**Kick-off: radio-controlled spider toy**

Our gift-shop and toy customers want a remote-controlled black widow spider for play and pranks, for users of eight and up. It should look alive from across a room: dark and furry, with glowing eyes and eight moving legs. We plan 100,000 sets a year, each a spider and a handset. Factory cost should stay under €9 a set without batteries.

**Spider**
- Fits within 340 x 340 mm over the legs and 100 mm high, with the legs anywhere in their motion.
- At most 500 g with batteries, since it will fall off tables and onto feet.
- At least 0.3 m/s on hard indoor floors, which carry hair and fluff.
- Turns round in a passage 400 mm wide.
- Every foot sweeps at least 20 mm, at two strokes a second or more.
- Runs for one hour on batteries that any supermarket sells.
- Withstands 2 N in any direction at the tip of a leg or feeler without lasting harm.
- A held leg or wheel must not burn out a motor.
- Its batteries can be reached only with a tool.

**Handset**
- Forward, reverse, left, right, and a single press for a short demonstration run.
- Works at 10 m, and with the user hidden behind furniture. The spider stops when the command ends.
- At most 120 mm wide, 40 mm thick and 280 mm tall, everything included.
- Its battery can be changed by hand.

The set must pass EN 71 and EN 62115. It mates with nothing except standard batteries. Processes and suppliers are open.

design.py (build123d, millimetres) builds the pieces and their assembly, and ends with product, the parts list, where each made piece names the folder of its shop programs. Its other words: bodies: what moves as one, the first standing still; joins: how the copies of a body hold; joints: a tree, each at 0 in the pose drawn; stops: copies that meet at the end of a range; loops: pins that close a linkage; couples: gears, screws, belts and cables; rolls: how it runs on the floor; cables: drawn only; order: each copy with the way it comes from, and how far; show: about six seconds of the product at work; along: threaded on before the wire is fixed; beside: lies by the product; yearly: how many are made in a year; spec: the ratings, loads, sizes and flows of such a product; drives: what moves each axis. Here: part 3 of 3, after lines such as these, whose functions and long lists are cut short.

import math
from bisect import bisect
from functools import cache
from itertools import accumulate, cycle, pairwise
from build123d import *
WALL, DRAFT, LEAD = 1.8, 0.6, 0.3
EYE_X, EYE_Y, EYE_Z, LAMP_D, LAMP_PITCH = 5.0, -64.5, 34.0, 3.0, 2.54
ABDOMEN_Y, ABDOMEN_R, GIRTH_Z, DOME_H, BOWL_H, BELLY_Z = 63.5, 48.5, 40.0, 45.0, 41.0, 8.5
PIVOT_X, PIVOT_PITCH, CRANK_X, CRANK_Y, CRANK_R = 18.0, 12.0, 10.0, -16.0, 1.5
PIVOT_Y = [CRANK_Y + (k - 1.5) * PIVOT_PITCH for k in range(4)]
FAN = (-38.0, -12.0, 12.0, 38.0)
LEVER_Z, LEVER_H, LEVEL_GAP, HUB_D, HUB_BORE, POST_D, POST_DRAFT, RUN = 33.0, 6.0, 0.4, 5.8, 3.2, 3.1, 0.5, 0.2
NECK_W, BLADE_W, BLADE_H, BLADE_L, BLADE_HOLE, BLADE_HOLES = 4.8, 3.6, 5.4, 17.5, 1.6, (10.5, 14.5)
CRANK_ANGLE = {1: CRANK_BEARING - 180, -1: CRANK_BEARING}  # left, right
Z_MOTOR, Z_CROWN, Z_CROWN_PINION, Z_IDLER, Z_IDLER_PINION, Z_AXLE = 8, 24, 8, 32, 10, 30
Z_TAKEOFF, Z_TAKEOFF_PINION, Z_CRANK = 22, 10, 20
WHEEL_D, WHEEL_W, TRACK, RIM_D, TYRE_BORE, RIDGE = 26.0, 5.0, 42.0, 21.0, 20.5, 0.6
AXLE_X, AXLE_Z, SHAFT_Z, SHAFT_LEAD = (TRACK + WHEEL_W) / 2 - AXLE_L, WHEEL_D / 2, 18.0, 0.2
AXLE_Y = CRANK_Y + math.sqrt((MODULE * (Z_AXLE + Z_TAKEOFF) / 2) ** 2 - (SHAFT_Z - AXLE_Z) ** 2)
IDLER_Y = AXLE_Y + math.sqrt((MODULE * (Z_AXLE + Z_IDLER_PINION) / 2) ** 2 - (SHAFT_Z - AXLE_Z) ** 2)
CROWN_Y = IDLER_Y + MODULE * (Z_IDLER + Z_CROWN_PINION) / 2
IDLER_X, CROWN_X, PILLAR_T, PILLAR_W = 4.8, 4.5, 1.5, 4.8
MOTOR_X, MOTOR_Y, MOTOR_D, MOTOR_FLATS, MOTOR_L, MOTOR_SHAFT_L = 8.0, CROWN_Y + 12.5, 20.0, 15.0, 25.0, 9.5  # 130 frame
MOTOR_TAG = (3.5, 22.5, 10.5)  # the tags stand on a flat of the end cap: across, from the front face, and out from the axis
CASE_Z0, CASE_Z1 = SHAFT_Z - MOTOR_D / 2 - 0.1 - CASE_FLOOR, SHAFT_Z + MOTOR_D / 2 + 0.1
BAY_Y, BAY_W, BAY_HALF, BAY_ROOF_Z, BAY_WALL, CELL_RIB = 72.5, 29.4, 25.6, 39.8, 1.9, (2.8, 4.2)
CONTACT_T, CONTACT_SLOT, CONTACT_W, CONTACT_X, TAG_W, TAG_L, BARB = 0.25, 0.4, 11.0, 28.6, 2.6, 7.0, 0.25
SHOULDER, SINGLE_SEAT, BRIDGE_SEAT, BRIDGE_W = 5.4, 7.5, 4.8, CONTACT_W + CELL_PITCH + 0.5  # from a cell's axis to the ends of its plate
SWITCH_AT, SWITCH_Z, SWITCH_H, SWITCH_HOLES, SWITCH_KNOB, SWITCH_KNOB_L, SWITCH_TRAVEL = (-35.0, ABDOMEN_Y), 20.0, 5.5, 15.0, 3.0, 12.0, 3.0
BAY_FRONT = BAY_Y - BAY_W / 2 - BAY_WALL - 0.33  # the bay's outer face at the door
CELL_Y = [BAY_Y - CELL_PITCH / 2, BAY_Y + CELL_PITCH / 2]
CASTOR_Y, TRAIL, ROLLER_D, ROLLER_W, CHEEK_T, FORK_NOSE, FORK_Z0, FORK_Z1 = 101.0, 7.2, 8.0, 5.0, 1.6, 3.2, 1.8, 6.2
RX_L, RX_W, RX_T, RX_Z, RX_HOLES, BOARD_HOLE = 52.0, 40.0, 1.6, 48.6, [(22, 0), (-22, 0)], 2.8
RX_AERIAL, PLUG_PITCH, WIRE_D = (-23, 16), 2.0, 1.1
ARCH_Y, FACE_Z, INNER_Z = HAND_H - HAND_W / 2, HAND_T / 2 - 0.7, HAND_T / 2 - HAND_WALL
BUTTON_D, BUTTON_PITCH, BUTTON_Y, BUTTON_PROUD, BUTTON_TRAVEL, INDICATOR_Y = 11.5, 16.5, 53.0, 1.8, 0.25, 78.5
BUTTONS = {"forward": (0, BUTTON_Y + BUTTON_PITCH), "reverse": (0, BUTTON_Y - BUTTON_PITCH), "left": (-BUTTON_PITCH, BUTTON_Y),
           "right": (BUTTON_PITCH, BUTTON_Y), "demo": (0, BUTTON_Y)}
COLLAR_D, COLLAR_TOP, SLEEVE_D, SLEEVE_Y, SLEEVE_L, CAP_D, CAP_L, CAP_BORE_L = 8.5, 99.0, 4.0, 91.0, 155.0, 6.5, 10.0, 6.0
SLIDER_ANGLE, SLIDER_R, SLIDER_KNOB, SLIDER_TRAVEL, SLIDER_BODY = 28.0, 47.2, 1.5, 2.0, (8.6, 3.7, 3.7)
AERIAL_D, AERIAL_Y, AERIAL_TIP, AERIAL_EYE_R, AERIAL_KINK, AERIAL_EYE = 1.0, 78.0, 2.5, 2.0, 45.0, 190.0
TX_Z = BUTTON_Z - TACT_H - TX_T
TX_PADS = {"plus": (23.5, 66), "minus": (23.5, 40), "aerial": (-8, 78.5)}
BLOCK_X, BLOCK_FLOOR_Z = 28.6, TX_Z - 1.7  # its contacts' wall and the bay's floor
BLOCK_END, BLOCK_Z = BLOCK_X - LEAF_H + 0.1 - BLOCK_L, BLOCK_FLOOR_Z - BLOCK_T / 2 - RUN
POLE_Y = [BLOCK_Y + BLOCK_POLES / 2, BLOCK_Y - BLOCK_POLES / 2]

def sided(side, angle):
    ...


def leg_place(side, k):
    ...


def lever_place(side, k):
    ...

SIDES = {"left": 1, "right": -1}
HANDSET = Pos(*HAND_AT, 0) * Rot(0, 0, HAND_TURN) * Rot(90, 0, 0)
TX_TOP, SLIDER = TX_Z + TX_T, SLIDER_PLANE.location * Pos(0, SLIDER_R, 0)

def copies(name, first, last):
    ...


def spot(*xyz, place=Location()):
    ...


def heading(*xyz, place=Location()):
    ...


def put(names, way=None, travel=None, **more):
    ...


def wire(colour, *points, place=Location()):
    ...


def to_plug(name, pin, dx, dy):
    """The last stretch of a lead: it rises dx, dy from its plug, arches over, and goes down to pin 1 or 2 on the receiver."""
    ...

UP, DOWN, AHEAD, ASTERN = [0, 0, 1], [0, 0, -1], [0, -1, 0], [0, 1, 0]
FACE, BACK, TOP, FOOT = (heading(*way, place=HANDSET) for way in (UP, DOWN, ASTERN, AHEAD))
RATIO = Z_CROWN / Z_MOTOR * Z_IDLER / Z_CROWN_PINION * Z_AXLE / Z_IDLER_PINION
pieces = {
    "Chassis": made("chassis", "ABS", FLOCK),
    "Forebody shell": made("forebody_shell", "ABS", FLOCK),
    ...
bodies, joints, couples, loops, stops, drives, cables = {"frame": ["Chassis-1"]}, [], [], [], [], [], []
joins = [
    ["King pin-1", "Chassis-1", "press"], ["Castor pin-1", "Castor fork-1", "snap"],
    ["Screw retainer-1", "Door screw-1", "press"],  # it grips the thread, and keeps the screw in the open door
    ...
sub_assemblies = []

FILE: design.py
def moving(name, members, at, axis, kind="hinge", on="frame", **more):
    bodies[name] = members
    joints.append({"name": name, "type": kind, "on": on, "moves": name, "at": list(at), "axis": list(axis), **more})


def geared(follows, drive, ratio, follower, driver):
    couples.append({"follows": follows, "drive": drive, "ratio": ratio, "between": [follower, driver]})


for n, (name, side) in enumerate(SIDES.items(), 1):
    out, inward = [side, 0, 0], [-side, 0, 0]
    moving(f"{name} wheel", [f"{p}-{n}" for p in ("Half axle", "Axle gear", "Wheel", "Tyre")], (side * TRACK / 2, AXLE_Y, AXLE_Z), (1, 0, 0))
    moving(f"{name} idler", [f"Idler gear-{n}"], (side * IDLER_X, IDLER_Y, SHAFT_Z), (1, 0, 0))
    moving(f"{name} crown", [f"Crown gear-{n}"], (side * MOTOR_X, CROWN_Y, SHAFT_Z), (1, 0, 0))
    moving(f"{name} rotor", [f"Motor rotor-{n}", f"Motor pinion-{n}"], (side * MOTOR_X, MOTOR_Y, SHAFT_Z), (0, -side, 0))
    moving(f"{name} take-off", [f"Take-off gear-{n}"], (side * IDLER_X, CRANK_Y, SHAFT_Z), (1, 0, 0))
    moving(f"{name} crank", [f"Crank gear-{n}", f"Crank-{n}"], (side * CRANK_X, CRANK_Y, CASE_Z1), (0, 0, side))
    geared(f"{name} idler", f"{name} wheel", -Z_AXLE / Z_IDLER_PINION, f"Idler gear-{n}", f"Axle gear-{n}")
    geared(f"{name} crown", f"{name} idler", -Z_IDLER / Z_CROWN_PINION, f"Crown gear-{n}", f"Idler gear-{n}")
    geared(f"{name} rotor", f"{name} crown", Z_CROWN / Z_MOTOR, f"Motor pinion-{n}", f"Crown gear-{n}")
    geared(f"{name} take-off", f"{name} wheel", -Z_AXLE / Z_TAKEOFF, f"Take-off gear-{n}", f"Axle gear-{n}")
    geared(f"{name} crank", f"{name} take-off", Z_TAKEOFF_PINION / Z_CRANK, f"Crank gear-{n}", f"Take-off gear-{n}")
    # 0.6 mN m running and 2.5 mN m stalled at the motor, 70% through the gears
    drives.append({"joint": f"{name} wheel", "by": [f"Motor-{n}", f"Motor rotor-{n}"], "rated": 0.015, "peak": 0.06, "speed": 9000 / RATIO * 6})
    joins += [[f"Axle gear-{n}", f"Half axle-{n}", "press"], [f"Wheel-{n}", f"Half axle-{n}", "press"], [f"Motor pinion-{n}", f"Motor rotor-{n}", "press"],
              [f"Tyre-{n}", f"Wheel-{n}", "snap"],  # it is stretched over the rim's ridge and grips by that stretch
              [f"Feeler {name}-1", "Chassis-1", "glue"], [f"Eye lamp-{n}", "Forebody shell-1", "glue"]]
    sub_assemblies += [
        {"group": f"{name} motor", "steps": [put([f"Motor-{n}", f"Motor rotor-{n}"]), put(f"Motor pinion-{n}", AHEAD, 10)]},
        {"group": f"{name} axle", "steps": [put(f"Half axle-{n}"), put(f"Axle gear-{n}", inward, 8), put(f"Wheel-{n}", out, 8), put(f"Tyre-{n}", out, 8)]}]
    levers = [f"End lever-{2 * n - 1}", f"Middle lever-{2 * n - 1}", f"Middle lever-{2 * n}", f"End lever-{2 * n}"]
    for k, lever_copy in enumerate(levers):
        leg_copy = f"Leg {k + 1} {name}-1"
        moving(f"{name} leg {k + 1}", [lever_copy, leg_copy], (side * PIVOT_X, PIVOT_Y[k], LEVER_Z), (0, 0, side))
        joins.append([leg_copy, lever_copy, "overmould"])
        sub_assemblies.append({"group": f"{name} leg {k + 1}", "steps": [put(lever_copy), put(leg_copy, heading(1, 0, 0, place=leg_place(side, k)), BLADE_L)]})  # in the leg's mould
    crank_pin = Vector(side * CRANK_X, CRANK_Y, LEVER_Z) + Vector(CRANK_R, 0).rotate(Axis.Z, sided(side, CRANK_ANGLE[side]))
    for middle, end in ((1, 0), (2, 3)):
        link_pin = Vector(spot(*Vector(PIVOT_PITCH / 2, 0).rotate(Axis.Z, -90 - FAN[1]), place=lever_place(side, middle)))
        for slotted, other, pin in ((middle, f"{name} crank", crank_pin), (end, f"{name} leg {middle + 1}", link_pin)):
            along = (pin - Vector(side * PIVOT_X, PIVOT_Y[slotted], LEVER_Z)).normalized()
            loops.append({"between": [f"{name} leg {slotted + 1}", other], "at": list(pin), "axis": UP, "type": "slot", "along": list(along)})

moving("castor", ["Castor fork-1", "Castor pin-1"], (0, CASTOR_Y, FORK_Z1), UP)
moving("tail roller", ["Tail roller-1"], (0, CASTOR_Y + TRAIL, ROLLER_D / 2), (1, 0, 0), on="castor")
moving("power switch", ["Power switch knob-1"], (*SWITCH_AT, SWITCH_Z), AHEAD, "slide", range=[0, SWITCH_TRAVEL])
moving("handset switch", ["Handset switch knob-1"], spot(0, 0, 0, place=HANDSET * SLIDER), heading(-1, 0, 0, place=HANDSET * SLIDER), "slide", range=[0, SLIDER_TRAVEL])
for joint, travel in (("Power switch", SWITCH_TRAVEL), ("Handset switch", SLIDER_TRAVEL)):
    stops += [{"joint": joint.lower(), "at": end, "between": [f"{joint} knob-1", f"{joint}-1"]} for end in (0, travel)]
for n, (command, (x, y)) in enumerate(BUTTONS.items(), 1):
    # a button only stands on its plunger, and the switch's dome brings both back
    moving(f"{command} button", [f"Button-{n}", f"Tact plunger-{n}"], spot(x, y, INNER_Z, place=HANDSET), BACK, "slide", range=[0, BUTTON_TRAVEL], holds_by="hand")
    stops += [{"joint": f"{command} button", "at": end, "between": [f"Tact plunger-{n}", f"Tact switch-{n}"]} for end in (0, BUTTON_TRAVEL)]

# Spider: 6 V from four AA cells, through the power switch, and a 1.1 A resettable fuse and a polarity guard on the receiver.
#   6 V rail, 0.7 A running: two six-transistor bridges (4 A each, for 1 A at stall), a lead pair to each motor; 330 ohm and a lead pair to each eye.
#   Each bridge has a resettable fuse of its own, which holds 0.4 A and trips at 0.8 A: on fresh cells a stalled motor is cut off before it has warmed by 20 K.
#   A 0.1 ohm resistor in each bridge's return shows the motor's current to the decoder, which stops a motor that draws over 0.5 A for one second.
#   3.3 V rail, 10 mA, from the receiver's regulator: 27 MHz detector (wire aerial in the dome), quench filter, two gain stages and decoder.
#   No brakes, encoders or other sensors: the decoder stops both motors when the signal ends, and the switch cuts everything.
#   The aerial is a stiff insulated wire that keeps its coil; its far end is free.
# Handset: 9 V block, 25 mA, through its slide switch to the transmitter's 0.1 A resettable fuse and polarity diode; a lead from its output to the aerial's screw.
# The receiver's five lead pairs end in keyed 2 mm plugs, which are not drawn
# Encoder and decoder are microcontrollers that come programmed; their programs are not written here
TAG_Z, PIN_Z, TAG_X, ROOF_LANE_Z = BAY_ROOF_Z + TAG_L - 1.5, SWITCH_Z + SWITCH_H + 2.8, CONTACT_X - CONTACT_T / 2, BAY_ROOF_Z + BAY_WALL + 1.5

for name, side in SIDES.items():
    for pin, colour in ((1, "red"), (2, "black")):
        way = 2 * pin - 3
        x, y, z, bend = side * (MOTOR_X + MOTOR_TAG[2]), MOTOR_Y + MOTOR_TAG[1], SHAFT_Z - side * way * MOTOR_TAG[0], 5 + side * way
        cables.append(wire(colour, ((x, y, z), [side, 0, 0]), ((x + side * bend, y, z + bend), UP), ((x + side * bend, y, 33), UP), *to_plug(f"motor {name}", pin, 0, -11)))
        lane = side * 2.6 + way * 0.8
        cables.append(wire("blue" if pin == 1 else "white", ((side * EYE_X + way * LAMP_PITCH / 2, EYE_Y + 4.8, EYE_Z), ASTERN), ((lane, -44, 42), ASTERN),
                           ((lane, 30, 42), ASTERN), *to_plug(f"eye {name}", pin, 0, -11)))
cables += [
    wire("red", ((TAG_X, CELL_Y[0], TAG_Z), [-1, 0, 0]), ((15, SWITCH_AT[1], ROOF_LANE_Z), [-1, 0, 0]), ((-29, SWITCH_AT[1], ROOF_LANE_Z), [-1, 0, 0]),
         ((*SWITCH_AT, 37), DOWN), ((*SWITCH_AT, PIN_Z), DOWN)),
    wire("red", ((SWITCH_AT[0], SWITCH_AT[1] + 3, PIN_Z), UP), ((SWITCH_AT[0], 72, 39), [0, 1, 1]), ((-28, 80, ROOF_LANE_Z), [1, 0, 0]), ((0, 80, ROOF_LANE_Z), [1, 0, 0]),
         ((11.5, 91, ROOF_LANE_Z), ASTERN), *to_plug("cells", 1, -7.5, 8)),
    wire("black", ((TAG_X, CELL_Y[1], TAG_Z), UP), *to_plug("cells", 2, 7.5, -8)),
    wire("yellow", ((RX_AERIAL[0], BAY_Y + RX_AERIAL[1], RX_Z + RX_T), UP),
         *[((-r * math.cos(t), ABDOMEN_Y - r * math.sin(t), z), [math.sin(t), -math.cos(t), 0])
           for k in range(8) for t, r, z in [(k * math.pi / 2, 30 - 0.8 * k, 66 + 1.25 * k)]]),
]
HAND_TAG = BLOCK_X - CONTACT_T / 2, BLOCK_Z + SINGLE_SEAT + TAG_L - 0.8
SLIDER_PINS = [spot(x, -SLIDER_BODY[1] - 3, 0, place=SLIDER) for x in (0, 2.5)]
cables += [
    wire("red", ((HAND_TAG[0], POLE_Y[0], HAND_TAG[1]), [1, 0, 0]), ((33, 35, 5), ASTERN), ((24, 58, -6), ASTERN), (SLIDER_PINS[0], UP), place=HANDSET),
    wire("red", (SLIDER_PINS[1], [0.3, -1, 0]), ((*TX_PADS["plus"], TX_Z), UP), place=HANDSET),
    wire("black", ((HAND_TAG[0], POLE_Y[1], HAND_TAG[1]), [1, 0, 0]), ((34, 24, 8), ASTERN), ((36, 33, 4), ASTERN), ((29.5, 40, 1), [-1, 0, 0]), ((*TX_PADS["minus"], TX_Z), UP), place=HANDSET),
    wire("yellow", ((-AERIAL_EYE_R - 0.4, AERIAL_Y, 0), [-1, 0, 0]), ((*TX_PADS["aerial"], TX_Z), UP), place=HANDSET),
]


def with_gears(pin, gear):
    return {"group": gear.lower() + "s", "steps": [put(pin), put(f"{gear}-1", [1, 0, 0], 25), put(f"{gear}-2", [-1, 0, 0], 25)]}


order = [
    *sub_assemblies, with_gears("Pin-1", "Take-off gear"), with_gears("Pin-2", "Idler gear"), with_gears("Pin-3", "Crown gear"),
    {"group": "drive", "steps": [  # the case takes one shaft at a time, and each gear rolls into mesh as it comes down
        put("Gear case-1"), *[put(f"@{group}", UP, 30) for group in ("left axle", "right axle", "take-off gears", "idler gears", "crown gears")],
        put(["@left motor", "@right motor"], UP, 30),
        put(copies("Crank gear", 1, 2), UP, 20), put(copies("Crank", 1, 2), UP, 20), put("Gear case lid-1", UP, 30), put(copies("Case screw", 1, 3), UP, 15)]},
    {"group": "head", "steps": [put("Forebody shell-1"), put(copies("Eye lamp", 1, 2), ASTERN, 8, path=[[0, 7, 0], [0, 0, -20]])]},
    {"group": "tail roller", "steps": [put("Castor pin-1"), put("Tail roller-1", [1, 0, 0], 12)]},
    {"group": "castor", "steps": [put("Castor fork-1"), put("@tail roller", DOWN, 10)]},
    put("Chassis-1"),
    put(copies("Single contact", 1, 2), DOWN, 45), put(copies("Double contact", 1, 2) + ["Bridge contact-1"], DOWN, 40), put("Pull ribbon-1", DOWN, 40),
    put("@castor", DOWN, 15), put("King pin-1", DOWN, 25),
    put(["Power switch-1", "Power switch knob-1"], UP, 45), put(copies("Switch screw", 1, 2), UP, 40),
    put("@drive", UP, 50), put(copies("Case screw", 4, 6), UP, 25),
    put("Receiver board-1", UP, 10), put(copies("Board screw", 1, 2), UP, 15),
    *[put(f"@{name} leg {k}", UP, 90) for name, row in (("left", (2, 1, 4, 3)), ("right", (3, 4, 1, 2))) for k in row],
    put("Lever plate-1", UP, 15), put(copies("Plate screw", 1, 2), UP, 15), put(["Feeler left-1", "Feeler right-1"], UP, 15),
    put("@head", UP, 70), put(copies("Shell screw", 1, 2), DOWN, 50),
    put("Abdomen dome-1", UP, 60), put(copies("Shell screw", 3, 6), DOWN, 55),
    *[put(cell, DOWN, 40) for cell in copies("AA cell", 1, 4)],
    put("Screw retainer-1", DOWN, 10),
    put("Battery door-1", path=[[0, 4, -0.8], [0, 0, -15]], turn={"at": [0, BAY_FRONT - 0.2, BELLY_Z + WALL], "axis": [1, 0, 0], "angle": -12}),
    put("Door screw-1", DOWN, 15),
    {"group": "transmitter", "steps": [put("Transmitter board-1"), put(copies("Tact switch", 1, 5) + copies("Tact plunger", 1, 5), FACE, 8), put("Indicator lamp-1", FACE, 8)]},
    {"group": "aerial", "steps": [put("Aerial wire-1"), put("Aerial sleeve-1", TOP, SLEEVE_L + 5), put("Aerial cap-1", TOP, 12)]},
    {"group": "face", "steps": [put("Handset front-1"), put(copies("Button", 1, 5), BACK, 18)]},  # it lies face down, and the back is closed over it
    {"group": "handset", "steps": [
        put("Handset back-1"), put(copies("Single contact", 3, 4), BACK, 30), put("Battery pad-1", path=[heading(4, 0, 0, place=HANDSET), heading(0, 0, -25, place=HANDSET)]),
        put(["Handset switch-1", "Handset switch knob-1"], FACE, 15),
        put("@aerial", FACE, 15), put("Aerial screw-1", FACE, 20), put("@transmitter", FACE, 10), put(copies("Board screw", 3, 4), FACE, 15),
        put("@face", FACE, 25), put(copies("Handset screw", 1, 4), BACK, 30),
        put("9 V battery-1", BACK, 25), put("Battery cover-1", FOOT, 48)]},
    put("@handset", UP, 20),
]
HANDSET_COPIES = [name for group in order if group.get("group") in ("transmitter", "aerial", "face", "handset") for step in group["steps"]
                  for name in step["put"] if not name.startswith(("@", "Tact plunger"))]

product = {
    "name": "Radio-controlled spider with handset",
    "yearly": 100000,
    "pieces": pieces, "bodies": bodies, "joins": joins, "joints": joints, "stops": stops, "couples": couples, "loops": loops,
    "drives": drives, "cables": cables, "order": order,
    "rolls": {"along": AHEAD, "wheels": [["left wheel", "Tyre-1"], ["right wheel", "Tyre-2"], ["tail roller", "Tail roller-1"]]},
    "beside": HANDSET_COPIES,
    "show": [{"light": True, "seconds": 0.5}, {"move": {"forward button": BUTTON_TRAVEL}, "seconds": 0.3}, {"move": {"roll": 240}, "seconds": 2.4, "steady": True},
             {"move": {"forward button": 0, "reverse button": BUTTON_TRAVEL, "castor": 180}, "seconds": 0.4}, {"move": {"roll": 0}, "seconds": 2.4, "steady": True}],
    "spec": {"grams": 370, "volts": 6, "watts": 4},  # mass estimated: the spider with its cells, without the handset beside it
}
